Hand-over note: visit to the garden retailer

The customer wants a robotic lawn mower for family gardens of up to 700 m². Owners want short grass without weekly work, and clippings left on the lawn without clumps. Volume is 30,000 a year.

**What it must do**
- Work inside the pegged boundary wire that the customer already sells. Cut nearly the whole lawn twice a week, in at most 12 hours a day.
- Cut at least 160 mm wide, at heights the owner sets by hand, at least from 20 to 50 mm.
- Climb 30% slopes on grass.
- Run 1.5 hours on a charge at an average draw of 33 W, from a 10.8 V supply, and recharge within 3 hours.
- Go a full season on one cutter.

**Size and mass**
- No more than 600 mm long, 480 mm wide and 300 mm high, to park under the dock's roof.
- No more than 8.5 kg. The owner carries it in one hand.

**What it must fit**
- The existing dock. The mower drives in nose first over a tongue. Two contact strips lie on top of it, 44 mm apart and 202 mm above the ground, give or take 2 mm. They supply 18 V at up to 1.5 A.
- The customer's cellular module, 105 x 45 x 27 mm, 65 g, which must stay dry.

**Safety and surroundings**
- It lives outdoors all season, in rain, sun and wet grass.
- IEC 60335-2-107 applies. The cutter must stand still within 2 seconds of a press on stop, or of the mower being lifted or tipped. A broken wire to the stop control must also stop it. The owner must be able to disable it before reaching underneath.

**The maker**
A plastics moulder that assembles garden appliances by hand with power screwdrivers. It has no plastic welding, and its toolroom builds moulds with no more than two side slides.

## Design

I start with energy and area, because they fix the cutter and the speed. With 18650 cells of 2.15 Ah, a 10.8 V pack of six holds 4.3 Ah, or 46 Wh. At 33 W that lasts 46 / 33 = 1.4 h, slightly short of the 1.5 h asked. Cells of 2.5 Ah take longer to charge, but their 5 Ah, or 54 Wh, last 54 / 33 = 1.6 h, so the pack is made of these.

Wheels of 176 mm at 30 rpm give 0.28 m/s. With a 180 mm cutting circle that is 0.28 x 0.18 x 3,600, about 180 m² an hour. A cycle of 1.5 h mowing and 3 h charging leaves 4 h of mowing in a 12 h day, so about 720 m². Three days of random driving pass over 700 m² 3.1 times on average, which leaves about 5% untouched. A 240 mm blade would do better, but a bar's stored energy grows with the cube of its length: 2.4 times as much to brake and to guard.

**Which end drives**

Rear drive with casters in front gains grip uphill. Its casters, however, would press down grass ahead of the blade unless they stood wide, and its axle would be far from the nose, so that small heading errors swing the nose wide at the dock. I put the driven wheels in front, 203 mm behind the nose, the blade behind them and one caster at the tail. The caster then rolls on cut grass.

The price is grip. At 8.5 kg on a 30% slope the weight pulls back with 24 N, and I allow 10 N for rolling. That is 34 N x 0.088 m / 2 = 1.5 N m per wheel. Each gearmotor is rated at 2 N m and peaks at 4. I estimate 79% of the weight on the drive wheels on the level and about 64% on the slope, so the turf must give a grip of 34 / 53 = 0.64. Each wheel therefore has two rows of 12 teeth, staggered by half a pitch. Wet turf has to prove it.

The wheel's inner row runs almost over the bearing and the outer row 35 mm outside it. I put a 698 ball bearing in a carrier between gearbox and wheel, with a lip seal outside it. The carrier is PBT-GF30, which swells little when wet, and its bearing seat is bored after moulding. A sintered stainless hexagon, keyed on 26 mm of the shaft's flat, drives the wheel over 17 mm of its length. The two gearmotors end 92 mm apart, and the cutter's links pass through that gap.

**A cutter that hangs and floats**

Small pivoting razor blades need less power, but they want changing within the season. I take one bar of hardened 42CrMo4, 1.9 mm thick, with two edges of 43 mm. It turns at 3,000 rpm straight on the motor's shaft. A nylon cleaner turns with it and wipes clippings off the deck's roof.

The deck must set from low to high and give way to bumps. On vertical posts, a push at the deck's nose acts 110 mm off the guide. With gritty friction of 0.3 the guide needs 2 x 0.3 x 110 = 66 mm of length not to jam, on top of 60 mm of travel. Two parallel links of 120 mm do the same with four plain pins and keep the blade level.

An M6 screw under the lower link, 30 mm from its pivot, sets the height. From 15 to 60 mm of cut it moves 45 x 30 / 120 = 11.25 mm, so just over 11 turns. The lever multiplies the weight by four: a 1.5 kg deck puts about 60 N on the screw, easy for a finger knob. A spring's friction keeps the knob where it is left. The deck is free to rise to 75 mm, and skids on its nose ramp it over things up to 16 mm above its lip.

If the mower pushes against a root with both wheels at peak, the thrust is 2 x 4 / 0.088 = 91 N. At blade level, that puts 91 x 84 / 38, about 200 N, along the lower link. PA6-GF30 I-beams carry it, on 6 mm stainless pins, in a stamped steel bracket in front and the blade motor's cup behind.

The blade motor sits in a closed cup. It gives off about 10 W, so the cup is die-cast aluminium with fins. The cup's cap and the deck itself are PP-GF30.

The caster's swivel is 48 mm behind the deck's edge at its closest. A 60 mm wheel therefore gets 16 mm of trail, and just clears.

**One dry box under a loose shell**

I could make the outer skin the housing, but its seam curves in space and every knock would work on the seal. Instead a PP-GF30 tub holds battery, main board, module and wheel motors, and a lid closes it on one flat plane with ten screws. A 3 mm EPDM cord in a 2.3 mm groove is squeezed by 23%. The tub's mould needs two slides, one for each motor opening, which is the toolroom's limit. A membrane vent lets the tub breathe.

The skin is then free to serve as a sensor. It rests on four ears and can rise 6 mm, which takes magnets away from Hall sensors under the lid. The caster drops 8 mm when the tail leaves the ground, and does the same at a third sensor. An accelerometer reads tilt and knocks. Two bought ferrite coils in the tub's front corners pick up the boundary wire. The cover is ASA for the sun; the skirt is PP-GF30.

The stop button presses two normally closed switches in series. Either switch, or a broken core, clears a latch that cuts the drives and drops the blade's relay. The relay at rest shorts the motor through a resistor. Blade and rotor have about 0.0003 kg m², so stopping in 2 s takes 0.0003 x 314 / 2 = 0.05 N m, half the motor's rated torque. A key with the fuse in it disables the mower. Under the floor it would need no opening in the cover, but the owner would have to tip the mower to get at it. It therefore stands on the lid, where a hand reaches it through a 50 mm opening in the cover with the mower on its wheels.

At the dock, two phosphor bronze leaves hang under the hood, 44 mm apart, with their knees 197.4 mm above the ground. The strips lift them by 2.6 to 6.6 mm, for about 1 to 2.5 N of contact force. They can give 8 mm.

**Leads, order of building, service**

The blade's lead runs unbroken from a gland on the cup, through a loop for the deck's travel, to a gland in the roof of the tub's well, the pocket in which cup and links rise. The shell's two leads plug into sealed M12 sockets of different coding. Motors, pack, shaft seals, glands, sockets and switches are bought.

Each drive is built aside. The bearing goes into its carrier, then the shaft goes through while a tube backs the inner ring; the lip seal goes in only after that, because it would cover that ring. Then follow cutter, tail, boards, battery, lid, shell, wheels and blade. One screw in the middle releases the blade together with its cleaner, and two more part them.

**Check against the note**

- Size: met, about 525 x 433 x 270 mm over the wheel plugs.
- Mass: about 7.5 kg by estimate, to be weighed. The tail bracket's rear lip is the handle.
- Cut: met, 180 mm wide and 15 to 60 mm high. The knob is under the mower, so the owner must pull the key and then tip it.
- Slope: torque met, 1.5 N m of the rated 2. Grip to be tested; if wet turf gives less than 0.64, the wheels need deeper teeth or more of the weight.
- Run time: not shown. New cells hold 1.6 h at 33 W, only 9% over, but the 4.6 Ah that charging allows last 4.6 x 10.8 / 33 = 1.5 h, way home included. Long wet grass shortens it, so it is to be tested with aged cells too, and larger cells are to be worked out together with their charging time.
- Charge: 1.5 h of mowing takes 4.6 Ah, so 4.6 / 1.8 = 2.6 h plus the tail of the charge; 3 h to be tested. Run flat, the pack would need 5 / 1.8 = 2.8 h plus the tail, probably too long, so the controller must send the mower home in time to dock before it has drawn 4.6 Ah.
- Lawn of 700 m²: to be tested, since turns and docking eat into the sum.
- Boundary wire, and clippings without clumps: to be tested.
- One cutter a season: to be tested.
- Stop within 2 s: to be tested after a press, a lift and a tip. A broken stop lead stops it by design.
- Disabling before reaching underneath: met. The owner presses stop and takes the key out from above. Its grip ends 12 mm under the cover's face, with 23 mm for a finger on either side.
- Standard: missed so far at the skirt, the rest to be tested. The blade's circle is about 90 mm inside the skirt at the sides, but at the highest cut the deck's lip is 56 mm up and guards feet less. The skirt must reach lower round the cutter, how far to be worked out with the standard's foot probe, though it may then catch on bumps. The model that follows doesn't have this lower skirt, and must not be released without it.
- Dock: spacing met. Height not yet shown: the leaves reach the strips, but strips at 204 mm leave only 1 mm under the hood's edge. The tolerances of wheels, tub and shell must be added up, and the edge raised if they use that up; driving in is to be tested. Module: it fits inside the tub, but whether it stays dry hangs on the rain test.
- Rain: to be tested, also with the key out, when its holder stands open under the cover's opening.
- Sun: the skirt, the wheels with their plugs and the button panel's bezel need UV-stabilised grades of their plastics, and the pack's heat in the closed tub is to be worked out.
- Two slides at most, no welding: met.
- 30,000 a year: the hours of hand assembly are still to be added up.

design.py (build123d, millimetres) builds the pieces and their assembly, and ends with product, the parts list, where each made piece names the folder of its shop programs. Its other words: bodies: what moves as one, the first standing still; joins: how the copies of a body hold; joints: a tree, each at 0 in the pose drawn; after: joints that move first; holds_by: the pair that keeps a setting, or hand, or load; lifted: off the floor for this move; flexible: thin and springy; stops: copies that meet at the end of a range; loops: pins that close a linkage; followers: pushed along until they touch; rolls: how it runs on the floor; springs: their two ends; cables: drawn only; order: each copy with the way it comes from, and how far; show: about six seconds of the product at work; along: threaded on before the wire is fixed; bends: pressed aside as the other moves; yearly: how many are made in a year; spec: the ratings, loads, sizes and flows of such a product; turn: leaves its place by turning; drives: what moves each axis; tools: tool points with their payload. Part 1 of 3:

FILE: design.py
"""Robotic lawn mower: two driven front wheels, a trailing caster, one blade on a floating deck. X forward, Y left, Z up from the ground under the axle."""

import math
from collections import namedtuple
from functools import cache

from build123d import *


# ---- Walls, bosses and cable holes of the mouldings
WALL, SHELL, DRAFT = 3.5, 3, 1  # WALL: chassis, deck and wheels; SHELL: the skin
BOSS, PILOT, CLEAR = 8.6, 3.1, 4.4  # for 3.9 mm thread-forming screws
SMALL_BOSS, SMALL_PILOT, SMALL_CLEAR = 6.4, 2.3, 3.2  # for 2.9 mm ones
HOLE_DRAFT, LAND = 0.7, 6  # LAND: how deep a fitting hole runs without draft
BLIND_DEPTH, BLIND_BOSS = 12, 14.5  # a boss that is screwed into from outside stays shut
GROMMET_HOLE, GROMMET_T, GROMMET_D, CABLE = 10, 3, 14, 5
SOCKET, SOCKET_TAIL, PLUG_ELBOW, PLUG_ARM = 16, 19, 21.5, 29  # an M12 socket and its angled plug
SCREW_RING, SCREW_RING_SEAT = (4, 1), (6.4, 0.8)  # an O-ring round each M4 screw that passes a wet wall
GlandSize = namedtuple("GlandSize", "thread flats high hexagon neck seal cable nut")  # nylon cable glands; hexagon: its top over the wall; cable: the thickest
M12_GLAND, M16_GLAND = GlandSize(12, 15, 21, 5, 12.4, 9.8, 7, 18), GlandSize(16, 19, 23, 5.5, 16.1, 13.2, 10, 22)
GLAND_THREAD, GLAND_RING, GLAND_NUT = 8, 1, 5

# ---- Axes
AXLE_Z, WHEEL_Y = 88, 194  # WHEEL_Y: the joint between a wheel's two halves
BLADE_X, CUT_LOW, CUT_HIGH, CUT, FLOAT = -125, 15, 60, 25, 15  # BLADE_X with the links level; CUT is the height as set
CASTER_X, CASTER_D, TRAIL, CASTER_DROP = -274, 60, 16, 8

# ---- Skin: egg-shaped plan sections on planes that rise toward the nose, a fender round each wheel, and a crown
WIDEST_X, RAKE, STATIONS = 20, 0.09, 52
# level, nose, tail, half width, fullness in front, fullness behind
SKIRT_ROWS = [(20, 199, -325.5, 189, 2.6, 3.0), (90, 196, -323.5, 187, 2.6, 3.0), (150, 173, -321.5, 185, 2.35, 3.0)]
COVER_ROWS = [SKIRT_ROWS[-1], (190, 142, -307, 169, 2.2, 3.08), (230, 109, -288, 149, 2.05, 3.16), (270, 64, -262, 126, 1.9, 3.24)]
TAIL_X, TAIL_LIFT, HOLLOW = (-100, -260), 9, (203, 36, 5)  # over TAIL_X the sections lift, and the cover's flank grows hollow: level, half height, depth
CROWN = [(-300, 203), (-215, 233), (-130, 256), (-45, 270), (40, 258.5), (125, 224)]  # along the middle: x, z
CROWN_FALL, CROWN_HALF = [(-300, 10, 10.5), (-90, 2.5, 8), (125, 3, 1)], 165  # x, fall at 100 mm aside by the square and by the fourth power; where it levels off
CREASES, SHOULDER, SHOULDER_BLEND = (66, 149), (105, 236), (-42, 136, 38)  # bearings between which the crease is rounded away; bearing, z; x, half length, size
# bearing, how far the bumper stands out, height of its edge, height at which it meets the skirt
BUMPER = [(0, 5, 84, 99), (18, 5, 85, 100), (28, 5.5, 89, 103), (38, 6, 104, 116), (46, 6, 108, 119), (52, 5.5, 107, 119), (59, 0, 102, 112), (120, 0, 56, 76), (136, 0, 44, 72), (146, 1.5, 44, 72), (180, 1.5, 44, 72)]
SEAM = [(-340, 156), (-295, 156.4), (-250, 157), (-210, 159), (-155, 170), (-106, 185), (-58, 207), (-2, 217), (40, 210), (74, 197), (112, 184), (151, 174), (230, 172)]  # x, z
HEM = [(-360, 47), (-90, 47), (90, 56), (240, 66)]  # the skirt's lower edge: x, z
SEAM_GAP, SKIN_FOOT = 0.5, 35
ARCH_X, ARCH_Z, ARCH_R, ARCH_Y, BAND_R, BAND_Y, BAND_TOE = -2, 85, 97, 155, 108, 201, 1.7
FENDER_SLOPES, FENDER_BLEND = (0.75, 1.15, 1.0), 36  # how fast the fender falls away in front, on top and behind
FRONT_RIBS = [(30.5, 87), (33.8, 92), (37.1, 97), (40.4, 100), (43.7, 101), (47.0, 101), (50.3, 101), (53.4, 85)]  # bearing, top
RIB_W, RIB_H = 6, 1.3
MOUTH, MOUTH_DRAFT = [(127, 43), (154.5, 81), (191.5, 131)], 2  # half the hood's edge in plan
WINDOW = [(46, 205), (80, 160)]  # half the opening under the hood: y, z
HOOD_STEPS = [(11.5, 0.6), (8.5, 1.2)]  # width in plan, height
SILL = [(151, 192, 480), (180, 151, 130)]  # z, front, radius in plan
POCKET_X, POCKET_FRONT, POCKET_Y, POCKET_Z, SCREEN_Y, SCREEN_Z = 112, 156, 58, 135, 70, 206
DRAIN_AT = (POCKET_X + 14, 0, POCKET_Z)
GROOVES_Y, GROOVE_W, GROOVE_Z, PIP_AT = (47.3, 49.4, 51.5, 53.6), 1.1, 147, (174.5, 0, 156)
GRIP_NOTCH = [(50, 116), (72, 40)]  # half the hand's way in under the tail: y, z
COVER_SCREWS = [(x, s * y, z) for x, y, z in ((110, 97, 191), (-60, 138, 213), (-185, 133, 190)) for s in (1, -1)]

# ---- The shell rests on four ears of the chassis, and rises on its posts when a hand lifts it
SHELL_POSTS, POST_HOLE, SHELL_LIFT = [(x, s * y) for x, y in ((66, 140), (-135, 140)) for s in (1, -1)], 10.2, 6
SHELF_X, SHELL_MAGNETS, SHELL_MAGNET, MAGNET_GAP = 55, [(66, 70), (66, -70)], (10, 5), 1.2  # ahead of SHELF_X the skirt reaches in over the lid

# ---- Charging contacts
CONTACT_X, CONTACT_Y, CONTACT_W, CONTACT_T, CONTACT_R, CLAMP_AT = 76, 22, 20, 0.3, 1.2, (86.5, -56)
CONTACT_HEEL, HEEL_W, CONTACT_SHOULDER, CONTACT_NOTCH_Z = 4.5, 9, 2.4, 196  # the narrow end that takes the terminal; the leaf's way through the screen
CONTACT_PATH = [(8.5, -15), (33, 67), (10.5, 0)]  # each straight, and the bend after it

# ---- Button panel, in its own frame: x up the slope, z out of the cover
PANEL = Location((-174, 0, 242), (0, -15, 0))
PANEL_EDGE = [(60, 0), (51, 48), (3, 51), (-57, 37), (-67, 0)]  # front, corner, side, corner, rear
LEDGE_Z, LEDGE_W, PANEL_GASKET, PANEL_BOARD_Z, TRAY_Z = -6, 10, (3, 2), -14, -30  # PANEL_GASKET: free and squeezed
STOP_BUTTON, START_BUTTON, BUTTON_TILT = (31, 26, 52, 4.5), (-24, 12, 22, 3), 6  # x, length, width, height; their tops lie nearer level than the panel
BUTTON_FLANGE_Z, BUTTON_TRAVEL = -6, 1.3
STEMS_Y, LEGS_Y = {STOP_BUTTON: (14, -14), START_BUTTON: (0,)}, {STOP_BUTTON: (22, -22), START_BUTTON: (7.8, -7.8)}  # a switch under each stem
SWITCH_W, SWITCH_H, SWITCH_TRAVEL = 6.2, 2.9, 1.4
MAT_T, MAT_SKIRT, MAT_STRETCH, DOME_D, DOME_T, DOME_PRELOAD = 1.2, 5, 0.25, 10, 0.8, 0.3
PANEL_BOARD, PANEL_BOARD_R, BOARD_T = [(41, 24), (-47, 24)], 6, 1.6  # half its outline
PANEL_SCREWS = [(x, s * 18) for x in (8, -41) for s in (1, -1)]
PANEL_GROMMET, PANEL_PLUG, PANEL_DRAINS = (-37, 0), (-16, 0), [(-51.8, 7), (-51.8, -7)]

# ---- Wheels, in their own frame: z outward
TEETH, TOOTH_W, CAP_H, ROW_GAP = 12, 11, 4.5, 18
TOOTH = [(69, 11.5), (84.5, 8.7), (84.5, 4.6), (AXLE_Z, 4)]  # half a tooth: radius, angle
CAP_TOOTH = [(65.5, 10.5), (78, 7.5)]
WHEEL_FACE = [(62.5, 15.5), (61.5, 17), (33, 20), (31, 20), (29.5, 22)]  # radius, height
DISH_TOP, DISH_FLOOR = (21, 35, 28, 59.5, 40), (11.5, 40, 20, 50, 27)  # z, inner radius and half angle, outer radius and half angle
STAR, STAR_H = (33, 32, 64, 45), 0.8  # the gaps between the arms of the raised star, likewise
PLUG_D, SEAT_Z, HUB_AF, HUB_GRIP, RING_SCREWS_R = 36, 11, 16, 17, 48
BARB, BARB_W, BARB_Z = 0.45, 6, 13.5  # three hold the plug

# ---- Wheel drives; lengths run outward from the gearbox's face
COLLAR_Y, GEARBOX_Y, COLLAR_BORE, COLLAR_SCREWS, GASKET = 128, 155, 48, 24, 1.5
GEARBOX_D, GEARBOX_L, CAN_D, CAN_L, ENCODER_L, GEARBOX_PCD, SPIGOT_D, SPIGOT_H = 42, 38, 36, 57, 14, 35, 22, 2.5
SHAFT, SHAFT_FLAT, FLAT_FROM, STUD_L = 8, 3, 20.5, 8.6
BEARING_D, BEARING_W, BEARING_AT, SEAL_D, SEAL_W, NOSE_D, NOSE_L = 19, 6, 6, 22, 7, 28, 19.6  # a 698 bearing, and a DIN 3760 seal
BEARING_SEAT, SEAL_SEAT = BEARING_D - 0.04, SEAL_D - 0.2  # the seal's seat squeezes its rubber jacket
WASHER_D, WASHER_T = 20, 1.2
HEAD_ROOM = 8  # flutes in the carrier's nose pass the heads of the gearbox's screws

# ---- Chassis
TUB_FRONT, TUB_REAR, TUB_HALF, TUB_CORNERS = 93, -287, 112, (35, 95)  # inside, at the rim
RIM_Z, BAY_Z, NOSE_Z, FLOOR_Z = 140, 57, 78, 112  # the rim; the undersides of motor bay, front floor and rear floor
BAY_X, DECK_ROOM = (-34, 33), 112
RIM_W, RIM_T, SEAL_AT, SEAL_CORD, GROOVE = 9, 4.2, 4.5, 3, (3.8, 2.3)  # GROOVE: width, depth
WELL_X, WELL_R, SLOT_X, SLOT_HALF, WELL_Z, WELL_GLAND = (-126, -114), 52.5, 57, 30, 195, (0, 15)
LID_SCREWS = [Location((x, s * y), s * a) for x, y, a in ((104.5, 68, 0), (45, 123.5, 90), (-48, 123.5, 90), (-165, 123.5, 90), (-284, 70, 150)) for s in (1, -1)]
LID_Z, HOOD_X, HOOD_HALF, HOOD_ROOF = 183, (-190, 68), 72, [(-185, 204), (-70, 228)]
LID_SOCKETS = [(-20, y, HOOD_ROOF[1][1]) for y in (50, -50)]  # to the panel, to the charging contacts
DECK_STOPS_Y, KEY_AT, KEY_OPENING, PORT, PORT_GASKET = 70, (25, -46), 50, 12, (19, 1.5)  # KEY_OPENING: the hand's way through the cover to the key on the lid
COILS, COIL_D, COIL_H, KEEPER_REACH, KEEPER_T, KEEPER_R = [Location((74, s * 88), -s * 90) for s in (1, -1)], 12, 18, 13, 1.5, 4
BATTERY_AT, BATTERY, CELL, PAD, STRAP_X, STRAP_T = (-90, -79), (70, 38, 56), 18.6, (6, 4), 46, 2.5  # six 18650 cells, sleeved; PAD: free and squeezed
MODULE_AT, MODULE, MODULE_SCREWS, MODULE_Z = (-98, 80), (105, 45, 27), 57, 129
MAIN_AT, MAIN_BOARD, MAIN_Z, BUZZER_AT = (-221, 0), [(38, 75), (-38, 75)], 132, (-16, 36)
VENT_AT = (MAIN_AT[0] + BUZZER_AT[0], BUZZER_AT[1])  # in the lid; its membrane also lets the buzzer's sound out
MAIN_SCREWS = [(x, y) for x in (-33, 33) for y in (-70, 70)] + [(33, 0)]
# where each lead plugs into the main board
MAIN_PLUGS = {"battery": (30, -55), "key": (30, -39), "charger": (30, -25), "blade": (30, 28.5), "cellular": (30, 52), "panel": (-30, 48), "tail lift": (-30, -48),
              "left lift": (-30, 60), "right lift": (-30, -60), "left motor": (-6, 67), "right motor": (-6, -67), "left coil": (16, 67), "right coil": (16, -67)}
LIFT_BOARD, LIFT_SCREWS, LIFT_PLUG, TAIL_SENSOR_Z, NOSE_SENSOR_Z = [(8, 22), (-8, 22)], [(0, 18), (0, -18)], (0, -8.5), 122, 172

# ---- Deck on two parallel links; heights on the deck count from the blade's underside
LINK, PIVOT_X, PIVOT_Z, CAM_AT, CAM_R = 120, 42, (106, 144), 30, 7.5
LINK_DEPTH, LINK_W, EYE_D, EYES_L = 10, 24, 12, (37.6, 35.7)  # EYES_L: at the chassis, at the cup
PIN, PIN_HOLE, PIN_GRIP, PIN_HEAD, PIN_KNURL, CLIP_GROOVE, CHEEKS = 6, 6.2, 43.3, (10, 2), (6.26, 2.2), 0.75, 42.8  # CHEEKS: across each fork that a pin goes through
BRACKET_T, BRACKET_R, BRACKET_X, CHEEK_W = 2.28, 2.5, (-13.9, 93), 20  # the lowest cut ends where the link meets the bracket's rear edge
BRACKET_HALF, WINGS_X, BRACKET_SCREWS = (15, 27, 40), 4, [(x, s * y) for x, y in ((76, 19), (-5, 35)) for s in (1, -1)]  # BRACKET_HALF: at the cheeks, the floor, the wings
CLINCH_HOLE, CLINCH_H = 8.7, 4  # for an M6 self-clinching nut
SCREW_X, SCREW_L, KNOB_D, KNOB_SEAT, KNOB_FOOT, HEIGHT_SPRING = 13, 35, 36, 2.5, -4.5, (1, 12, 5, 27)  # HEIGHT_SPRING: wire, outside, coils, free length
GAUGE_CUTS, GAUGE_STEP = range(CUT_LOW, CUT_HIGH + 1, 15), 4  # the heights of cut that the steps beside the knob stand for, and their width
DECK_R, DECK_LIP, DECK_TOP, DECK_HOLE, DECK_SCREWS_R = 101, -4, 24, 49, 29.3
SKIDS_Y, SKID_RAMP = range(-64, 65, 16), [(99, DECK_LIP), (110, 12)]  # SKID_RAMP: radius, height
CUP_R, CUP_BORE, CUP_DRAFT, CUP_RIM, CUP_FLANGE_R, CUP_FINS = 36.5, 68, 1.2, 94, 41.5, range(45, 316, 15)
CAP_TOP, CAP_T, CAP_SCREWS_R, CAP_SCREW_L, CUP_BOSS_H, DECK_TAP = 118.5, 3, 44, 10, 9, (8, 10)  # DECK_TAP: depth of thread and of hole
GLAND_X, GLAND_Z, GLAND_WALL, MOTOR_SOCKET_X = 27, 106, 2, -14
O_RING, SEAL_Z = (72, 2), 16
MOTOR_D, MOTOR_L, MOTOR_PCD, MOTOR_SPIGOT = 50, 66, 40, 20
BLADE_D, BLADE_T, BLADE_W, EDGE_Y, EDGE_FROM, BEVEL = 180, 1.9, 30, 20, 45, 25
HUB_D, BLADE_HOLE, HUB_FLOOR, LUGS_X, LUG, BLADE_FLAT, CLEANER_SCREWS_X = 36, 5.5, 4, 13, 5, (3.5, 8.5), 32  # BLADE_FLAT: the two flats, from the axis and up to
HUB_BORE, HUB_FLATS, HUB_STEP, HUB_TOP = SHAFT + 0.02, 2 * BLADE_FLAT[0] + 0.06, BLADE_FLAT[1] - 0.5, SEAL_Z - 1.5

# ---- Caster and handle
TAIL, TAIL_LIP, TAIL_SCREWS = (80, 100), 92, [(x, y) for x in (-2, 28) for y in (38, -38)]
CROWN_Z, BUSH_Z, STEM, STEM_SHANK, STEM_HEAD, STEM_TOP, MAGNET, CASTER_W = (62, 66), (76, 97), 8, 7.8, (12, 2), 111, (5, 3), 35.4  # the shank's play lets the caster fall through wet and gritty bushes

# ---- What follows from the cutting height as set
CUP_PIN_X = PIVOT_X - LINK - BLADE_X
CUP_PINS_Z = [z - CUT_HIGH for z in PIVOT_Z]


def link_angle(cut):
    """How far the links rise from level at a cutting height."""
    return math.degrees(math.asin((cut - CUT_HIGH) / LINK))


def screw_tip(cut):
    return PIVOT_Z[0] + CAM_AT * (cut - CUT_HIGH) / LINK - CAM_R


DECK_X = PIVOT_X - CUP_PIN_X - LINK * math.cos(math.radians(link_angle(CUT)))
KNOB_TOP = NOSE_Z - BRACKET_T - screw_tip(CUT_HIGH) + SCREW_L


# ==== Features
UP = (Align.CENTER, Align.CENTER, Align.MIN)
CUTS = Mode.SUBTRACT


def sin(degrees):
    return math.sin(math.radians(degrees))


def cos(degrees):
    return math.cos(math.radians(degrees))


def tan(degrees):
    return math.tan(math.radians(degrees))


def around(r, angle):
    return r * cos(angle), r * sin(angle)


def post(d, z0, z1, draft=DRAFT, mode=Mode.ADD):
    """A round boss or hole, d across at z0, that narrows by its draft toward z1."""
    radii = (d / 2, d / 2 - abs(z1 - z0) * tan(draft))[:: 1 if z1 > z0 else -1]
    with Locations((0, 0, min(z0, z1))):
        Cone(*radii, abs(z1 - z0), align=UP, mode=mode) if draft else Cylinder(d / 2, abs(z1 - z0), align=UP, mode=mode)


def bore(d, z0, z1):
    post(d, z0, z1, 0, CUTS)


def lead_in(d, mouth, inward, depth=0.5):
    post(d + 2 * depth, mouth, mouth + math.copysign(depth + 0.1, inward - mouth), 45, CUTS)


def pilot_hole(mouth, bottom, d=PILOT):
    post(d + 0.1, mouth, bottom, HOLE_DRAFT, CUTS)
    lead_in(d + 0.1, mouth, bottom)


def eye(waist, end):
    """Half a pin's bearing: a true land at its waist, and draft from there on."""
    land = waist + math.copysign(LAND, end - waist)
    bore(PIN_HOLE, waist, land)
    post(PIN_HOLE, land, end, -HOLE_DRAFT, CUTS)
    lead_in(PIN_HOLE + 0.3, end, waist, 0.3)


def screw_boss(root, top, outer=BOSS, pilot=PILOT):
    """A boss that grows from root to top, cored down to its root."""
    post(outer + 2 * abs(top - root) * tan(HOLE_DRAFT), root - math.copysign(1, top - root), top, HOLE_DRAFT)
    pilot_hole(top, root, pilot)


def blind_boss(face):
    """A boss on the chassis floor for a screw from beneath."""
    post(BOSS + 0.4, face + 1, face + BLIND_BOSS)
    pilot_hole(face, face + BLIND_DEPTH)


def sealed_screw_hole(dry, wet):
    """An M4 screw's way through a wall, with its O-ring's seat on the dry side."""
    across, deep = SCREW_RING_SEAT
    bore(CLEAR, dry, wet)
    bore(across, dry, dry + math.copysign(deep, wet - dry))


def gusset(start, end, z0, z1, tip=None, thick=2.2):
    """A rib along X from start to end at z0, drafted toward z1, where it ends at tip."""
    slim = abs(z1 - z0) * tan(0.6)
    way = math.copysign(slim, end - start)
    spans = (z0, start, end, thick), (z1, start + way, (end if tip is None else tip) - way, thick - 2 * slim)
    add(Solid.make_loft([Pos(0, 0, z) * oblong(abs(b - a), t, x=(a + b) / 2).outer_wire() for z, a, b, t in spans]))


def bent_strip(path, thickness, radius):
    """The section of a strip whose underside starts along +X: each straight of the path, then its bend, upward if positive."""
    edges, at, heading = [], Vector(0, thickness / 2), 0
    for straight, bend in path:
        edges.append(Edge.make_line(at, at + Vector(*around(straight, heading))))
        at = edges[-1] @ 1
        if bend:
            chord = Vector(*around(2 * (radius + thickness / 2) * sin(abs(bend) / 2), heading + bend / 2))
            edges.append(Edge.make_tangent_arc(at, around(1, heading), at + chord))
            at, heading = at + chord, heading + bend
    faces = [Edge.make_three_point_arc(*points) if edge.geom_type == GeomType.CIRCLE else Edge.make_line(points[0], points[2])
             for side in (1, -1) for edge in edges for points in [[edge @ t + (edge % t).rotate(Axis.Z, 90) * (side * thickness / 2) for t in (0, 0.5, 1)]]]
    ends = [Edge.make_line(faces[k] @ t, faces[k + len(edges)] @ t) for k, t in ((0, 0), (len(edges) - 1, 1))]
    return Face(Wire(faces + ends))


def prism(sketch, z0, z1, draft=DRAFT, mode=Mode.ADD, plane=Plane.XY):
    """The sketch at z0 over the plane, extruded to z1 and narrowing by its draft."""
    way = plane.z_dir * math.copysign(1, z1 - z0)
    solid = Solid.extrude(plane.offset(z0) * sketch, way * abs(z1 - z0))
    if draft:
        sides = [face for face in solid.faces() if abs(face.normal_at().dot(way)) < 0.5]
        solid = solid.draft(sides, Plane(plane.offset(z0).origin, z_dir=way), draft)
    add(solid, mode=mode)


def turned(profile, mode=Mode.ADD):
    """Revolves a closed (radius, z) profile about Z."""
    add(revolve(Plane.XZ * polygon(profile), Axis.Z, mode=Mode.PRIVATE), mode=mode)


def polygon(points, radius=0):
    area = sum(a[0] * b[1] - a[1] * b[0] for a, b in zip(points, [*points[1:], points[0]]))
    face = Face(Wire.make_polygon(points if area > 0 else points[::-1]))
    return face.fillet_2d(radius, face.vertices()) if radius else face


def oblong(length, width, radius=0, x=0, y=0):
    return polygon([(x + i * length / 2, y + k * width / 2) for i, k in ((1, 1), (-1, 1), (-1, -1), (1, -1))], radius)


def disc(d, x=0, y=0):
    return Pos(x, y) * Face(Wire.make_circle(d / 2))


def hexagon(across_flats, radius=0):
    return polygon([around(across_flats / 2 / cos(30), 60 * k) for k in range(6)], radius)


def both_sides(half):
    """An outline that is symmetric about X, from its left half."""
    return [*half, *((x, -y) for x, y in half[::-1] if y)]


def inset(points, by):
    """An anticlockwise polygon with every side moved inward."""
    out = []
    for a, b, c in zip([points[-1], *points], points, [*points[1:], points[0]]):
        u, v = (Vector(b) - Vector(a)).normalized(), (Vector(c) - Vector(b)).normalized()
        mitre = Vector(-u.Y - v.Y, u.X + v.X) * (by / (1 + u.dot(v)))
        out.append((b[0] + mitre.X, b[1] + mitre.Y))
    return out


def fair(table, key):
    """The row at key, on smooth curves that pass through the table's rows and never overshoot them."""
    k = max(0, min(sum(row[0] <= key for row in table), len(table) - 1) - 1)
    a, b = table[k], table[k + 1]
    span, out = b[0] - a[0], []
    t = (key - a[0]) / span
    for i in range(1, len(a)):
        rate = (b[i] - a[i]) / span
        near = [(table[j + 1][i] - table[j][i]) / (table[j + 1][0] - table[j][0]) if 0 <= j < len(table) - 1 else rate for j in (k - 1, k + 1)]
        p, q = (2 * r * rate / (r + rate) if r * rate > 0 else 0 for r in near)
        out.append(a[i] + rate * span * t if not 0 <= t <= 1 else a[i] + span * t * (rate * t * (3 - 2 * t) + p * (1 - t) ** 2 + q * t * (t - 1)))
    return out


def polynomial(table, key):
    """The row at key, on the one polynomial that passes through the table's rows."""
    weights = [math.prod((key - other[0]) / (row[0] - other[0]) for other in table if other is not row) for row in table]
    return [sum(w * v for w, v in zip(weights, column)) for column in list(zip(*table))[1:]]


def blended_max(a, b, size):
    return max(a, b) + (max(size - abs(a - b), 0) ** 3 / (6 * size**2) if size > 0.01 else 0)


def boundary(outside, near, far):
    """Where a length between near and far leaves the body."""
    for _ in range(20):
        middle = (near + far) / 2
        near, far = (near, middle) if outside(middle) > 0 else (middle, far)
    return middle


# ==== Skin
def bell(offset, half):
    return cos(90 * min(abs(offset / half), 1)) ** 2


def tail_share(x):
    return bell(max(x - TAIL_X[1], 0), TAIL_X[0] - TAIL_X[1])


def section_rise(x):
    return RAKE * (x - WIDEST_X) + TAIL_LIFT * tail_share(x)


def outside_flank(x, y, z):
    """How far a point lies outside the flank, with the fenders blended in."""
    level = z - section_rise(x)
    nose, tail, half, front, rear = fair(SKIRT_ROWS, level) if level < COVER_ROWS[0][0] else polynomial(COVER_ROWS, min(level, 290))
    reach, power = (nose - WIDEST_X, front) if x > WIDEST_X else (WIDEST_X - tail, rear)
    egg = math.hypot(x - WIDEST_X, y) * (1 - ((abs(x - WIDEST_X) / reach) ** power + (abs(y) / half) ** power) ** (-1 / power))
    egg += HOLLOW[2] * bell(level - HOLLOW[0], HOLLOW[1]) * tail_share(x)
    from_axle = math.hypot(x - ARCH_X, max(z - ARCH_Z, 0)) or 1
    ahead, (fore, top, aft) = (x - ARCH_X) / from_axle, FENDER_SLOPES
    slope = top + (fore - aft) / 2 * ahead + ((fore + aft) / 2 - top) * ahead**2
    past = from_axle - BAND_R + min(z - BAND_R, 0) * (0.06 - 0.04 * ahead)
    fender = abs(y) - BAND_Y + x * tan(BAND_TOE) + (z - AXLE_Z) * tan(DRAFT) + (16 * math.tanh(slope * past / 16) if past < 0 else slope * past + past**3 * (0.15 + ahead**2) / 2500)
    return -blended_max(-egg, -fender, FENDER_BLEND)


def crown_height(x, y):
    x = min(max(x, CROWN[0][0]), CROWN[-1][0] + 10)
    (top,), (square, fourth) = polynomial(CROWN, x), polynomial(CROWN_FALL, x)
    aside = (y / 100) ** 2 / (1 + (y / CROWN_HALF) ** 8) ** 0.25
    return top - square * aside - fourth * aside**2


def outside_skin(x, y, z):
    """Flank and crown meet in a crease at nose and tail, and in a round shoulder over the wheels."""
    middle, half, size = SHOULDER_BLEND
    return blended_max(0.7 * outside_flank(x, y, z), z - crown_height(x, y), size * bell(x - middle, half))


def on_flank(bearing, z, raked=False, outside=outside_skin):
    """The flank's point at a bearing from the nose, at a height or on a raked section."""
    along = lambda r: (WIDEST_X + r * cos(bearing), r * sin(bearing), z + raked * section_rise(WIDEST_X + r * cos(bearing)))
    return Vector(along(boundary(lambda r: outside(*along(r)), 50, 370)))


def on_bumper(bearing, z):
    a, b = on_flank(bearing - 1, z), on_flank(bearing + 1, z)
    outward = Vector(b.Y - a.Y, a.X - b.X).normalized()
    return on_flank(bearing, z) + outward * fair(BUMPER, bearing)[0], outward


def crease_height(bearing):
    def over_crown(z):
        p = on_flank(bearing, z, outside=outside_flank)
        return z - crown_height(p.X, p.Y)

    return boundary(over_crown, 185, 255)


@cache
def skin_lines():
    """The left half of the skin: at each station a line of points from below the hem up to the middle of the panel."""
    turns = [180 * k / STATIONS for k in range(STATIONS + 1)]
    bearings = [turn + (12 * sin(turn) + 3 * sin(2 * turn)) * (1 - cos(turn)) for turn in turns]  # evenly spaced along the long tail
    shoulders = sorted([SHOULDER, *((bearing, crease_height(bearing)) for bearing in bearings if not CREASES[0] < bearing < CREASES[1])])
    lines = []
    for bearing in bearings:
        _, edge, root = fair(BUMPER, bearing)
        waist, shoulder = on_flank(bearing, COVER_ROWS[0][0], raked=True), on_flank(bearing, fair(shoulders, bearing)[0])
        line = [on_bumper(bearing, SKIN_FOOT)[0], on_bumper(bearing, edge)[0]]
        line += [on_flank(bearing, root + (waist.Z - root) * i / 4) for i in range(4)]
        line += [on_flank(bearing, waist.Z + (shoulder.Z - waist.Z) * i / 9) for i in range(9)] + [shoulder]
        for i in range(1, 9):
            p = shoulder + (PANEL.position - shoulder) * (i / 8.3) ** 1.4
            line.append(Vector(p.X, p.Y, boundary(lambda z: outside_skin(p.X, p.Y, z), 180, 280)))
        lines.append(line)
    return lines


@cache
def skin(depth=0):
    """The whole body as one solid, depth under its outer face: five lofts that meet in the creases of bumper, waist and shoulder."""
    lines, flip, rings = skin_lines(), lambda p: Vector(p.X, -p.Y, p.Z), []
    last = len(lines[0]) - 1
    for i in range(last + 1):
        row = [flip(lines[1][i]), *(line[i] for line in lines), flip(lines[-2][i])]
        points = []
        for k, line in enumerate(lines):
            a, b = ((row[k + 2] - row[k]).cross(line[j + 1] - line[j]).normalized() for j in (max(i - 1, 0), min(i, last - 1)))
            p = line[i] - (a + b) * (depth / (1 + a.dot(b)))
            local = Plane(PANEL).to_local_coords(p)
            points.append(Vector(p.X, p.Y, SKIN_FOOT - depth) if i == 0 else Plane(PANEL).from_local_coords((local.X, local.Y, -depth)) if i == last else p)
        halves = []
        for side in (points, [flip(p) for p in points[::-1]]):
            halves.append(Edge.make_spline(side, [(0, side[1].Y, 0), (0, -side[-2].Y, 0)], parameters=list(range(len(side))), scale=False))
        rings.append(Wire(halves))
    creases = (0, 1, 2, 6, 15, last)
    faces = [face for a, b in zip(creases, creases[1:]) for face in Shell.make_loft(rings[a : b + 1]).faces()]
    return Solid(Shell([Face(rings[0]), *faces, Face(rings[-1])]))


def under(edges):
    """All that lies under a line in the side view."""
    a, b = edges[0] @ 0, edges[-1] @ 1
    rim = Wire([*edges, *Wire.make_polygon([b, (b.X, 0, -40), (a.X, 0, -40), a], close=False).edges()])
    return Solid.extrude(Pos(0, -300) * Face(rim), (0, 600, 0))


def under_seam(drop=0):
    return under([Edge.make_spline([(x, 0, z - drop) for x, z in SEAM])])


def under_hem(rise=0):
    """What is open beneath the skirt: all under the hem, and the hand's way in at the tail."""
    with BuildPart() as room:
        add(under(Wire.make_polygon([(x, 0, z + rise) for x, z in HEM], close=False).order_edges()))
        (y0, z0), (y1, z1) = GRIP_NOTCH
        prism(polygon(inset([(y1, z1 - 30), (y0, z0), (-y0, z0), (-y1, z1 - 30)], -rise), 15), HEM[0][0], CASTER_X, 0, plane=Plane.YZ)
    return room.part


def between_bands(depth=0):
    """The room between the flat bands round the two wheel arches."""
    half = lambda x, z: BAND_Y - depth - x * tan(BAND_TOE) - (z - AXLE_Z) * tan(DRAFT)
    return Solid.make_loft([Wire.make_polygon([(x, y, z) for x, y in both_sides([(250, half(250, z)), (-350, half(-350, z))])]) for z in (0, 300)])


def mouth(grow=0, draft=-MOUTH_DRAFT):
    """The bite that the docking mouth takes out of the nose."""
    with BuildPart() as bite:
        face = polygon(inset(both_sides([(230, MOUTH[-1][1]), MOUTH[-1], MOUTH[0]]), -grow))
        face = face.fillet_2d(24 + grow, face.vertices().group_by(Axis.X)[0])
        prism(face, GROOVE_Z, 240, draft)
    return bite.part


def panel_outline(inward=0):
    front, fore, side, aft, rear = PANEL_EDGE
    mirrored = lambda p: (p[0], -p[1])
    with BuildSketch() as shield:
        with BuildLine():
            ThreePointArc(mirrored(fore), front, fore)
            ThreePointArc(fore, side, aft)
            ThreePointArc(aft, rear, mirrored(aft))
            ThreePointArc(mirrored(aft), mirrored(side), mirrored(fore))
        make_face()
        if inward:
            offset(amount=-inward, kind=Kind.INTERSECTION)
        fillet(shield.vertices(), max(13 - inward, 3))
    return shield.sketch.face()


def panel_recess(grow=0):
    """Its 20 degree flanks leave the mould although the panel slopes."""
    return PANEL * Solid.make_loft([Pos(0, 0, z) * panel_outline(-grow / cos(20) - z * tan(20)).outer_wire() for z in (LEDGE_Z - grow, 8)])


def cover_body(depth, reveal):
    """The cover's outer shape, depth under its face and reveal behind the mouth's wall."""
    with BuildPart() as body:
        add(skin(depth))
        for width, height in () if depth else HOOD_STEPS:
            add(skin(-height) & mouth(width, 0))
        add([mouth(reveal), panel_recess(depth)], mode=CUTS)
    return body.part


def window_outline():
    return polygon([*WINDOW, *((-y, z) for y, z in WINDOW[::-1])], 10)


@cache
def make_cover():
    with BuildPart() as room:
        add(cover_body(SHELL, SHELL))
        for x, y, z in COVER_SCREWS:
            with Locations((x, y)):
                post(BOSS, z, 270, -DRAFT, CUTS)
        prism(oblong(1.6, 2 * CONTACT_Y + CONTACT_W + 4, x=POCKET_X - 1.6), SCREEN_Z + 0.5, 240, -0.5, CUTS)  # a rib that stops the charging contacts before they take a set
    with BuildPart() as pilots:
        for x, y, z in COVER_SCREWS:
            with Locations((x, y)):
                post(PILOT + 0.1, z - 1, 270, HOLE_DRAFT)
                post(PILOT + 3, z - 1, z + 0.6, 45)
        add(skin(SHELL + 0.3), mode=Mode.INTERSECT)
    with BuildPart() as cover:
        add(cover_body(0, 0))
        add(under_seam(-SEAM_GAP), mode=CUTS)
        add(room.part, mode=CUTS)
        add(pilots.part, mode=CUTS)
        prism(window_outline(), MOUTH[0][0] - 8, MOUTH[1][0] + 10, 0, CUTS, Plane.YZ)
        with Locations(KEY_AT):
            post(KEY_OPENING, 240, 280, -DRAFT, CUTS)
        add(Solid.extrude(PANEL * Pos(0, 0, LEDGE_Z - 5) * panel_outline(LEDGE_W), (0, 0, 12)), mode=CUTS)
    return cover.part


def sill_cut(grow=0):
    """The ramp that leads the dock's head into the mouth."""
    ramp = Solid.make_loft([Wire.make_circle(r, Plane((front - r - 0.6 * grow, 0, z - 0.8 * grow), x_dir=(-1, 0, 0))) for z, front, r in SILL])
    return (mouth(grow) - ramp) & Solid.make_box(100, 300, 50, Plane((POCKET_FRONT - 20, -150, SILL[0][0] + 1 - grow)))


def pocket_outline(grow=0):
    with BuildSketch() as plan:
        add(disc(2 * (SILL[1][2] + grow), POCKET_FRONT - SILL[1][2]))
        add(oblong(100, 2 * (POCKET_Y + grow), x=POCKET_X + 50 - grow), mode=Mode.INTERSECT)
        fillet(plan.vertices(), 8 + grow)
    return plan.sketch.face()


SHELL_MAGNET_Z, POST_END = LID_Z + MAGNET_GAP + SHELL, RIM_Z - RIM_T - SHELL_LIFT


def skirt_body(depth, band):
    """The skirt's outer shape, depth under its face and band behind the arches' bands: a flange along the seam, the nose pocket, and wells and pedestals for screws and magnets."""
    with BuildPart() as body:
        add(skin(depth) & between_bands(band) & under_seam(depth))
        add(sill_cut(depth), mode=CUTS)
        prism(pocket_outline(depth - 0.6), POCKET_Z - depth, 200, -DRAFT, CUTS)
        with Locations(*SHELL_POSTS):
            post(11 + 2 * depth, RIM_Z + BLIND_DEPTH + SHELL - depth, 220, -1.5, CUTS)
        with Locations(*SHELL_MAGNETS):
            post(SHELL_MAGNET[0] - 0.5 + 2 * depth, SHELL_MAGNET_Z - depth, 220, -1.5, CUTS)
        for x, y, z in COVER_SCREWS:
            with Locations((x, y)):
                post(15.6 - 2 * depth, z - depth, fair(SEAM, x)[0] - 12, -1.5)
    return body.part


def pip(depth):
    """The bump on the nose."""
    with BuildPart() as bump:  # its flanks run straight down, so that it leaves the mould
        prism(oblong(13 - 2 * depth, 15 - 2 * depth, 5 - depth, PIP_AT[0]), PIP_AT[2] - 16 - 8 * depth, PIP_AT[2] - depth, DRAFT / (1 + depth / 5))
        fillet(bump.edges().group_by(Axis.Z)[-1], 3.5 - depth)
    return bump.part


def bumper_rib(bearing, top, side):
    (low, _), (high, outward) = on_bumper(bearing, SKIN_FOOT), on_bumper(bearing, fair(BUMPER, bearing)[1])
    sections = []
    for z, width in ((SKIN_FOOT + 3, RIB_W + 0.6), (top - 2, RIB_W - 0.6), (top - 0.7, RIB_W - 1.6), (top, RIB_W - 3.6)):
        middle, across = low + (high - low) * ((z - low.Z) / (high.Z - low.Z)), Vector(-outward.Y, outward.X) * (width / 2)
        corners = [middle + across * a + outward * b for a, b in ((-1.2, -1.2), (-0.8, RIB_H), (0.8, RIB_H), (1.2, -1.2))]
        sections.append(Wire.make_polygon([(p.X, side * p.Y, p.Z) for p in corners]))
    return Solid.make_loft(sections, ruled=True)


def arches():
    r, foot = ARCH_R, HEM[2][1]
    with BuildSketch() as arch:
        with BuildLine():
            top = CenterArc((ARCH_X, ARCH_Z), r, 1, 174)
            front, rear = ARCH_X + r + 0.6, ARCH_X - r - 9
            toe = RadiusArc((front, foot + 9), (front + 9, foot - 1), -10)
            Polyline(top @ 1, (rear, 20), (front + 9, 20), toe @ 1)
            Line(toe @ 0, top @ 0)
        make_face()
    return [Solid.extrude(Plane.XZ.offset(side * ARCH_Y) * arch.sketch.face(), (0, -side * 100, 0)) for side in (1, -1)]


def magnet_seat():
    """The magnet is pressed in between eight ribs, which it crushes by 0.15 mm each."""
    d, high = SHELL_MAGNET
    with BuildPart() as seat:
        post(d + 0.3, SHELL_MAGNET_Z, SHELL_MAGNET_Z + 3 * high, -HOLE_DRAFT)
        with PolarLocations(d / 2 + 0.85, 8):
            turned([(0, SHELL_MAGNET_Z), (1, SHELL_MAGNET_Z), (1, SHELL_MAGNET_Z + high), (0.4, SHELL_MAGNET_Z + high + 2), (0, SHELL_MAGNET_Z + high + 2)], CUTS)
    return seat.part


def skirt_opening():
    """What the skirt's flange leaves open for the lid."""
    return ((tub_plan(-1) & oblong(600, 400, x=SHELF_X - 300)) + hood_plan(2.5)).face()


@cache
def make_skirt():
    with BuildPart() as grooves:
        for y in GROOVES_Y:
            for side in (1, -1):
                prism(oblong(50, GROOVE_W, x=POCKET_FRONT + 15, y=side * y), GROOVE_Z, 180, 0)
        add(skin(0.6) - sill_cut(0.6), mode=CUTS)
    with BuildPart() as screen:  # carries the pocket's walls on up under the hood
        prism(oblong(60, 2 * (SCREEN_Y + 3.4), 9, POCKET_X + 26), SILL[1][0] - 8, SCREEN_Z, 0.6)
        prism(oblong(70, 2 * SCREEN_Y, 6, POCKET_X + 34.7), SILL[1][0] - 9, SCREEN_Z + 1, -0.6, CUTS)
        add(Pos(-0.6, 0, -0.6) * skin(SHELL), mode=Mode.INTERSECT)
        add(mouth(SHELL + 0.6), mode=CUTS)
        with Locations((0, CONTACT_Y), (0, -CONTACT_Y)):
            prism(oblong(10, CONTACT_W + 1, x=POCKET_X), CONTACT_NOTCH_Z, SCREEN_Z + 1, -DRAFT, CUTS)  # guides the leaf
            with Locations((CONTACT_X, 0)):
                screw_boss(SCREEN_Z - BLIND_DEPTH, SCREEN_Z, SMALL_BOSS, SMALL_PILOT)
        with Locations(CLAMP_AT):
            screw_boss(SCREEN_Z - BLIND_BOSS, SCREEN_Z)
        add(under_seam(SHELL / 3), mode=CUTS)
    with BuildPart() as skirt:
        add(skirt_body(0, 0))
        add([pip(0), *(bumper_rib(bearing, top, side) for bearing, top in FRONT_RIBS for side in (1, -1))])
        add(skirt_body(SHELL, SHELL), mode=CUTS)
        add(pip(SHELL), mode=CUTS)
        add(under_hem(), mode=CUTS)
        add(arches(), mode=CUTS)
        prism(skirt_opening(), RIM_Z, 230, 0, CUTS)
        add(grooves.part, mode=CUTS)
        add(screen.part)
        with Locations(*COVER_SCREWS):
            turned([(BOSS / 2 + 0.2, -1), (7.3, -1), (7.1, 1.5), (BOSS / 2 + 0.7, 1.5)])  # centres the cover's boss
        with Locations(*SHELL_POSTS):
            with PolarLocations(0, 2, 0, 180):
                gusset(-8, 8, RIM_Z + BLIND_DEPTH + 1, RIM_Z)  # rests on the chassis's ear
            screw_boss(RIM_Z + BLIND_DEPTH, POST_END)
        with Locations(*SHELL_MAGNETS):
            add(magnet_seat(), mode=CUTS)
        with Locations(*COVER_SCREWS, DRAIN_AT):
            bore(CLEAR, -SHELL - 1, 1)
    return skirt.part


# ==== Button panel
def oval(button, grow=0):
    x, length, width, _ = button
    return Pos(x, 0) * Face(Wire(Edge.make_ellipse(length / 2 + grow, width / 2 + grow)))


def oval_post(button, grow, z0, z1, draft=DRAFT, mode=Mode.ADD):
    loft([Pos(0, 0, z0) * oval(button, grow), Pos(0, 0, z1) * oval(button, grow - abs(z1 - z0) * tan(draft))], mode=mode)


def panel_layer(inward, z0, z1, draft=DRAFT, mode=Mode.ADD):
    loft([Pos(0, 0, z) * panel_outline(inward + abs(z - z0) * tan(draft)) for z in (z0, z1)], mode=mode)


@cache
def make_bezel():
    foot = LEDGE_Z + PANEL_GASKET[1]
    with BuildPart() as bezel:
        panel_layer(1.8, foot, foot + 2.6)
        panel_layer(6, foot, 0, 12)
        panel_layer(LEDGE_W + 1, foot - 1, -2.5, 3, CUTS)
        for button in (STOP_BUTTON, START_BUTTON):
            oval_post(button, 2.4, -2, BUTTON_FLANGE_Z)  # guide
            oval_post(button, 0.25, BUTTON_FLANGE_Z, -1.5, -0.5, CUTS)
            oval_post(button, 0.3, -1.5, 0.1, -40, CUTS)
        with Locations(*PANEL_SCREWS):
            screw_boss(-2.5, PANEL_BOARD_Z, SMALL_BOSS, SMALL_PILOT)
    return bezel.part


def under_button(button, across):
    return [(button[0], y) for y in across[button]]


SWITCHES_AT = under_button(STOP_BUTTON, STEMS_Y) + under_button(START_BUTTON, STEMS_Y)
STEM_Z = PANEL_BOARD_Z + SWITCH_H + SWITCH_TRAVEL + DOME_T


def button_cap(button):
    """Its legs land on the key mat before a switch is pushed home. Pressed at its very end, the stop cap still moves the nearer switch by 1.05 mm, and the start cap its one by 0.75."""
    cap, top, foot = (0, *button[1:]), button[-1], PANEL_BOARD_Z + MAT_T + BUTTON_TRAVEL
    with BuildPart() as part:
        oval_post(cap, 0, BUTTON_FLANGE_Z, top + 3, 2)
        split(bisect_by=Plane(Pos(0, 0, top) * Rot(0, BUTTON_TILT, 0)), keep=Keep.BOTTOM)
        fillet(part.faces().sort_by(Axis.Z)[-1].edges(), 1)
        oval_post(cap, 1.6, BUTTON_FLANGE_Z - 1.5, BUTTON_FLANGE_Z)
        with BuildPart(mode=CUTS):
            oval_post(cap, -1.4, BUTTON_FLANGE_Z - 2, top, 1.5)
            split(bisect_by=Plane(Pos(0, 0, top - 2) * Rot(0, BUTTON_TILT, 0)), keep=Keep.BOTTOM)
        with Locations(*under_button(button, STEMS_Y)), Locations((-button[0], 0)), PolarLocations(0, 2, 0, 180):
            gusset(-2, 2, top - 1.2, STEM_Z, thick=1.6)
        for y in LEGS_Y[button]:
            with Locations(Location((0, 0), math.copysign(90, y))):
                gusset(abs(y) - 1.5, button[2] / 2 - 1.2, top - 1.2, foot, thick=2.5)
    return part.part


@cache
def make_stop_button():
    return button_cap(STOP_BUTTON)


@cache
def make_start_button():
    return button_cap(START_BUTTON)


@cache
def make_panel_gasket():
    with BuildPart() as gasket:
        panel_layer(2.6, LEDGE_Z, LEDGE_Z + PANEL_GASKET[0], 0)
        panel_layer(LEDGE_W - 2.2, LEDGE_Z, 0, 0, CUTS)
    return gasket.part


def board_plan(grow=0):
    return polygon(inset(both_sides(PANEL_BOARD), -grow), PANEL_BOARD_R + grow)


@cache
def make_key_mat():
    """Seals the board: its skirt is stretched over the tray's inner wall, its holes grip the bezel's bosses, and a closed dome over each switch holds the cap up."""
    r, roof = DOME_D / 2, SWITCH_H + SWITCH_TRAVEL + DOME_PRELOAD
    with BuildPart() as mat:
        prism(board_plan(MAT_T), -MAT_SKIRT, MAT_T, 0)
        fillet(mat.edges().group_by(Axis.Z)[-1], 1)
        prism(board_plan(), -MAT_SKIRT, 0, 0, CUTS)
        with Locations(*SWITCHES_AT):
            turned([(0, 0), (r + DOME_T, 0), (r + DOME_T - 0.4, SWITCH_H + 0.8), (2.4, roof + DOME_T), (0, roof + DOME_T)])
            turned([(0, 0), (r, 0), (r - 0.35, SWITCH_H + 0.3), (2.2, roof), (0, roof)], CUTS)
        with Locations(*PANEL_SCREWS):
            bore(SMALL_BOSS - 2 * MAT_STRETCH, 0, MAT_T)
    return mat.part


PANEL_SCREW_Z = PANEL_BOARD_Z - BOARD_T - 3


@cache
def make_panel_tray():
    """Its rim bears under the cover's ledge, and its four screws draw the bezel down onto the gasket. Rain that passes the buttons runs off the key mat into the gutter round the inner wall, and out by the drains."""
    rim, floor, board = LEDGE_Z - SHELL, TRAY_Z + GROMMET_T, PANEL_BOARD_Z - BOARD_T
    with BuildPart() as tray:
        panel_layer(4, rim, rim - 2.4, 3)
        panel_layer(8.6, rim, TRAY_Z)
        panel_layer(11, rim, floor, DRAFT, CUTS)
        prism(board_plan(MAT_STRETCH), board, floor - 1, -0.6)
        prism(board_plan(-1.7), board, floor, 0.6, CUTS)
        with Locations(*PANEL_SCREWS):
            post(SMALL_BOSS + 4.6, floor - 1, board)
            post(SMALL_BOSS + 0.4, TRAY_Z, PANEL_SCREW_Z, DRAFT, CUTS)
            bore(SMALL_CLEAR, TRAY_Z, board)
        with Locations(*under_button(STOP_BUTTON, STEMS_Y), *under_button(START_BUTTON, LEGS_Y)):
            post(3.4, floor - 1, board)  # takes a blow on the button
        with Locations(PANEL_GROMMET):
            bore(GROMMET_HOLE, TRAY_Z, floor)
        with Locations(*PANEL_DRAINS):
            bore(4.5, TRAY_Z, floor)
    return tray.part


def bare_board(outline, screws, radius=2):
    with BuildPart() as board:
        prism(polygon(both_sides(outline), radius), 0, BOARD_T, 0)
        with Locations(*screws):
            bore(SMALL_CLEAR, 0, BOARD_T)
    return board.part


@cache
def make_panel_board():
    return bare_board(PANEL_BOARD, PANEL_SCREWS, PANEL_BOARD_R)


def coil_spring(spring, length):
    wire, outside, *_ = spring
    with BuildPart() as coil:
        post(outside, 0, length, 0)
        bore(outside - 2 * wire, 0, length)
    return coil.part


@cache
def make_charging_contact():
    """A long leaf under the hood. Its tip lies behind the hood's lip, so that the dock's tongue meets only its ramp, and lifts it by up to 8 mm."""
    with BuildPart() as contact:
        prism(Pos(-CONTACT_HEEL, 0) * bent_strip(CONTACT_PATH, CONTACT_T, CONTACT_R), -CONTACT_W / 2, CONTACT_W / 2, 0, plane=Plane.XZ)
        for side in (1, -1):
            prism(oblong(20, 20, 0.5, CONTACT_SHOULDER - 10, side * (HEEL_W / 2 + 10)), -1, 2, 0, CUTS)
        bore(SMALL_CLEAR, -1, 2)
    return contact.part


# ==== Wheels
def cog(half_tooth, turn=0):
    """The corners of a row of teeth."""
    tooth = [*((r, -a) for r, a in half_tooth), *half_tooth[::-1]]
    return [around(r, a + turn + 360 * k / TEETH) for k in range(TEETH) for r, a in tooth]


def cog_layer(points, depth, z0, z1, draft, mode=Mode.ADD):
    loft([Pos(0, 0, z) * polygon(inset(points, depth + (z - z0) * tan(draft))) for z in (z0, z1)], mode=mode)

def sector(r0, a0, r1, a1, corner):
    """Between two arcs, each by its radius and half angle."""
    with BuildSketch() as section:
        with BuildLine():
            inner = ThreePointArc(*(around(r0, k * a0) for k in (1, 0, -1)))
            outer = ThreePointArc(*(around(r1, k * a1) for k in (-1, 0, 1)))
            Line(inner @ 1, outer @ 0)
            Line(outer @ 1, inner @ 0)
        make_face()
        fillet(section.vertices(), corner)
    return section.sketch.face()


def dish(grow=0):
    """One of the three hollows in a wheel's face."""
    return Solid.make_loft([Pos(0, 0, z - drop) * sector(r0 - grow, a0 + math.degrees(grow / r0), r1 + grow, a1 + math.degrees(1.6 * grow / r1), corner + grow / 2).outer_wire()
                            for (z, r0, a0, r1, a1), drop, corner in ((DISH_FLOOR, grow, 3), (DISH_TOP, 0, 2))])


def star_gaps():
    """What is taken off the wheel's face round each hollow, to leave a star of three arms standing."""
    (r1, z1), (r0, z0) = WHEEL_FACE[1:3]
    with BuildPart() as gaps:
        with PolarLocations(0, 3):
            prism(sector(*STAR, 4), z1 - STAR_H - 0.3, z0 + 1, 0)
        turned([(0, 0), (r1 + 4, 0), (r1 + 4, z1 - STAR_H - 4 * (z0 - z1) / (r1 - r0)), (r0, z0 - STAR_H), (0, z0 - STAR_H)], CUTS)
    return gaps.part


def wheel_body(depth):
    with BuildPart() as body:
        cog_layer(cog(TOOTH, 180 / TEETH), depth, -depth, TOOTH_W - depth, DRAFT)
        cog_layer(cog(CAP_TOOTH, 180 / TEETH), depth, TOOTH_W - depth - 0.5, TOOTH_W + CAP_H - depth, 5)
        face = [(r - 0.7 * depth, z - depth) for r, z in WHEEL_FACE]
        turned([(0, 1), (face[0][0], 1), *face, (0, face[-1][1])])
        with PolarLocations(0, 3):
            add(dish(depth), mode=CUTS)
        post(PLUG_D + 2 * depth, SEAT_Z - depth, face[-1][1] + 1, -HOLE_DRAFT, CUTS)
    return body.part


def barb_windows(grow=0):
    """Open from inside the wheel, so that the plug's catches need no slide."""
    with BuildPart() as windows, PolarLocations(PLUG_D / 2, 3):
        prism(oblong(2.2 + 2 * grow, BARB_W + 1 + 2 * grow, x=-0.2), BARB_Z + 0.1, SEAT_Z - WALL - 1, -DRAFT)
    return windows.part


@cache
def make_wheel():
    hub_end, roof = SEAT_Z - WALL, WHEEL_FACE[-1][1] - WALL
    with BuildPart() as room:
        add(wheel_body(WALL))
        with BuildPart(mode=CUTS), PolarLocations(0, 3, 60):
            gusset(HUB_AF / 2 + 1.5, TOOTH[0][0] - 2.5, roof + 0.5, 0.3, thick=2.5)
    with BuildPart() as wheel:
        add(wheel_body(0))
        add([star_gaps(), room.part], mode=CUTS)
        prism(hexagon(HUB_AF + 6), hub_end + 1, hub_end - HUB_GRIP, 0.5)
        prism(hexagon(HUB_AF + 0.1), hub_end, hub_end - HUB_GRIP - 1, -0.5, CUTS)
        bore(SHAFT + 0.3, hub_end - 1, SEAT_Z + 1)
        add(barb_windows(), mode=CUTS)
        with PolarLocations(RING_SCREWS_R, 3, 60):
            screw_boss(TOOTH_W + CAP_H, 0)
    return wheel.part


def ring_body(depth):
    with BuildPart() as body:
        cog_layer(cog(TOOTH), depth, -ROW_GAP - TOOTH_W - depth, -ROW_GAP - depth, DRAFT)
        post(2 * (TOOTH[0][0] - 0.8 - depth), -ROW_GAP - TOOTH_W, -depth)
    return body.part


@cache
def make_wheel_ring():
    """The inner row of teeth, half a pitch on from the outer one; its collar runs round the carrier's nose and keeps grass off the seal."""
    with BuildPart() as ring:
        add(ring_body(0))
        add(ring_body(WALL), mode=CUTS)
        post(NOSE_D + 7, 1 - WALL, -ROW_GAP - 7, HOLE_DRAFT)
        post(NOSE_D + 1.4, -WALL, -ROW_GAP - 7, -HOLE_DRAFT, CUTS)
        prism(hexagon(HUB_AF + 6.2), -WALL - 1, 1, 0, CUTS)
        with PolarLocations(RING_SCREWS_R, 3, 60):
            bore(CLEAR, -WALL - 1, 1)
    return ring.part


@cache
def make_hub_plug():
    top = WHEEL_FACE[-1][1] + 0.5
    r = PLUG_D / 2
    with BuildPart() as plug:
        turned([(0, top), (r - 0.7, top), (r - 0.2, top - 0.5), (r - 0.05, BARB_Z), (r - 0.15, SEAT_Z), (r - 1.5, SEAT_Z), (r - 1.7, top - 2.2), (0, top - 2.2)])
        with PolarLocations(0, 3):
            barb = polygon([(r - 0.8, BARB_Z), (r + BARB, BARB_Z), (r + BARB - 0.02, BARB_Z - 0.6), (r - 0.2, SEAT_Z + 0.1), (r - 0.8, SEAT_Z + 0.1)])
            add(revolve(Rot(0, 0, -math.degrees(BARB_W / PLUG_D)) * (Plane.XZ * barb), Axis.Z, 2 * math.degrees(BARB_W / PLUG_D), mode=Mode.PRIVATE))
        prism(oblong(6, 4, x=-r), top - 4, top, -3, CUTS)  # for the screwdriver that levers it out
    return plug.part


# ==== Wheel drives
def d_section(d, flat):
    return (disc(d) & oblong(2 * d, 2 * d, x=flat - d)).face()


def two_flats(d, across):
    return (disc(d) & oblong(across, 2 * d)).face()


def hub_bore():
    return d_section(SHAFT + 0.1, SHAFT_FLAT + 0.05)


@cache
def make_wheel_hub():
    """A hexagon that drives the wheel, keyed on the whole length of the shaft's flat."""
    shoulder, end = GEARBOX_Y - WHEEL_Y + FLAT_FROM, SEAT_Z - WALL
    with BuildPart() as hub:
        prism(hexagon(HUB_AF, 1), shoulder, end, 0)
        prism(hub_bore(), shoulder, end, 0, CUTS)
    return hub.part


def collar_screws():
    return GridLocations(2 * COLLAR_SCREWS, 2 * COLLAR_SCREWS, 2, 2)


@cache
def make_motor_carrier():
    flange = COLLAR_Y - GEARBOX_Y
    with BuildPart() as carrier:
        prism(oblong(2 * COLLAR_SCREWS + 11, 2 * COLLAR_SCREWS + 11, 5.5), flange, flange + WALL)
        post(GEARBOX_D + 8, flange, WALL)
        post(COLLAR_BORE - 0.2, flange, flange - 5)  # pilot in the chassis
        post(NOSE_D, WALL, NOSE_L, HOLE_DRAFT)
        post(GEARBOX_D + 1.3, flange - 5, 0, HOLE_DRAFT, CUTS)
        bore(SPIGOT_D + 0.1, 0, SPIGOT_H + 0.2)
        bore(BEARING_D - 2.5, 0, BEARING_AT)
        bore(BEARING_SEAT, BEARING_AT, NOSE_L)
        post(SEAL_SEAT, BEARING_AT + BEARING_W, NOSE_L, -HOLE_DRAFT, CUTS)
        lead_in(BEARING_D, BEARING_AT + BEARING_W, 0, 0.3)
        post(SEAL_D + 0.8, NOSE_L, NOSE_L - 1.2, 20, CUTS)
        with PolarLocations(GEARBOX_PCD / 2, 4, 45):
            sealed_screw_hole(0, WALL)
            post(HEAD_ROOM, WALL, NOSE_L, -HOLE_DRAFT, CUTS)
        with collar_screws():
            bore(CLEAR, flange, flange + WALL)
    return carrier.part


@cache
def make_carrier_gasket():
    with BuildPart() as gasket:
        post(COLLAR_BORE + 7.6, 0, GASKET, 0)
        bore(COLLAR_BORE, 0, GASKET)
    return gasket.part


# ==== Chassis
def tub_plan(grow=0):
    face = oblong(TUB_FRONT - TUB_REAR + 2 * grow, 2 * (TUB_HALF + grow), x=(TUB_FRONT + TUB_REAR) / 2)
    face = face.fillet_2d(TUB_CORNERS[0] + grow, face.vertices().group_by(Axis.X)[-1])
    return face.fillet_2d(TUB_CORNERS[1] + grow, face.vertices().group_by(Axis.X)[0])


def under_floor(grow=0):
    """The room beneath the chassis: for the deck and the caster behind the motor bay, ahead of it, and for the link bracket's wings."""
    with BuildPart() as room:
        prism(oblong(400, 300, x=BAY_X[0] + grow - 200), BAY_Z - 1, FLOOR_Z + grow)
        with Locations((BLADE_X, 0)):
            post(2 * (DECK_ROOM + 1 + grow), BAY_Z - 1, FLOOR_Z + grow, DRAFT)
        prism(oblong(200, 300, x=BAY_X[1] - grow + 100), BAY_Z - 1, NOSE_Z + grow)
        prism(oblong(WINGS_X - BRACKET_X[0] + 4 + 2 * grow, 2 * (BRACKET_HALF[2] + 1.2 + grow), x=(WINGS_X + BRACKET_X[0]) / 2), BAY_Z - 1, NOSE_Z + grow)
    return room.part


def well(grow=0):
    """The room, open beneath, in which the motor cup and its links rise."""
    r, middle = WELL_R + grow, sum(WELL_X) / 2
    with BuildPart() as room:
        prism(oblong(WELL_X[1] - WELL_X[0] + 2 * r, 2 * r, r - 3, middle), BAY_Z - 1, WELL_Z + grow)
        prism(oblong(SLOT_X + grow - middle, 2 * (SLOT_HALF + grow), 4 + grow, (SLOT_X + grow + middle) / 2), BAY_Z - 1, WELL_Z + grow)
    return room.part


def tub_body(depth):
    with BuildPart() as body:
        prism(tub_plan(WALL - depth), RIM_Z, BAY_Z + depth)
        add(under_floor(depth), mode=CUTS)
    return body.part


def motor_collar():
    """The seat of a motor carrier, along Z from the middle of the chassis; its bosses limit the gasket's squeeze."""
    with BuildPart() as collar:
        post(COLLAR_BORE + 8.2, TUB_HALF + 0.5, COLLAR_Y - 0.8 * GASKET)
        with PolarLocations(0, 4, 45):
            gusset(COLLAR_BORE / 2 + 2, COLLAR_BORE / 2 + 7, TUB_HALF + 0.5, COLLAR_Y - 2, thick=2.6)
        with collar_screws():
            post(BOSS + 0.4, TUB_HALF + 0.5, COLLAR_Y)
            pilot_hole(COLLAR_Y, COLLAR_Y - BLIND_DEPTH)
    return collar.part


def rim_lobes(z0, z1):
    prism(tub_plan(RIM_W), z0, z1)
    with Locations(*LID_SCREWS):
        prism(oblong(14, BOSS + 2, BOSS / 2, x=-1.7), z0, z1)


COIL_TOP, GLAND_SEAT_Z = NOSE_Z + WALL + COIL_H, WELL_Z + WALL - GLAND_WALL
SIDES = [Location(Plane((0, s * WHEEL_Y, AXLE_Z), (1, 0, 0), (0, s, 0))) for s in (1, -1)]
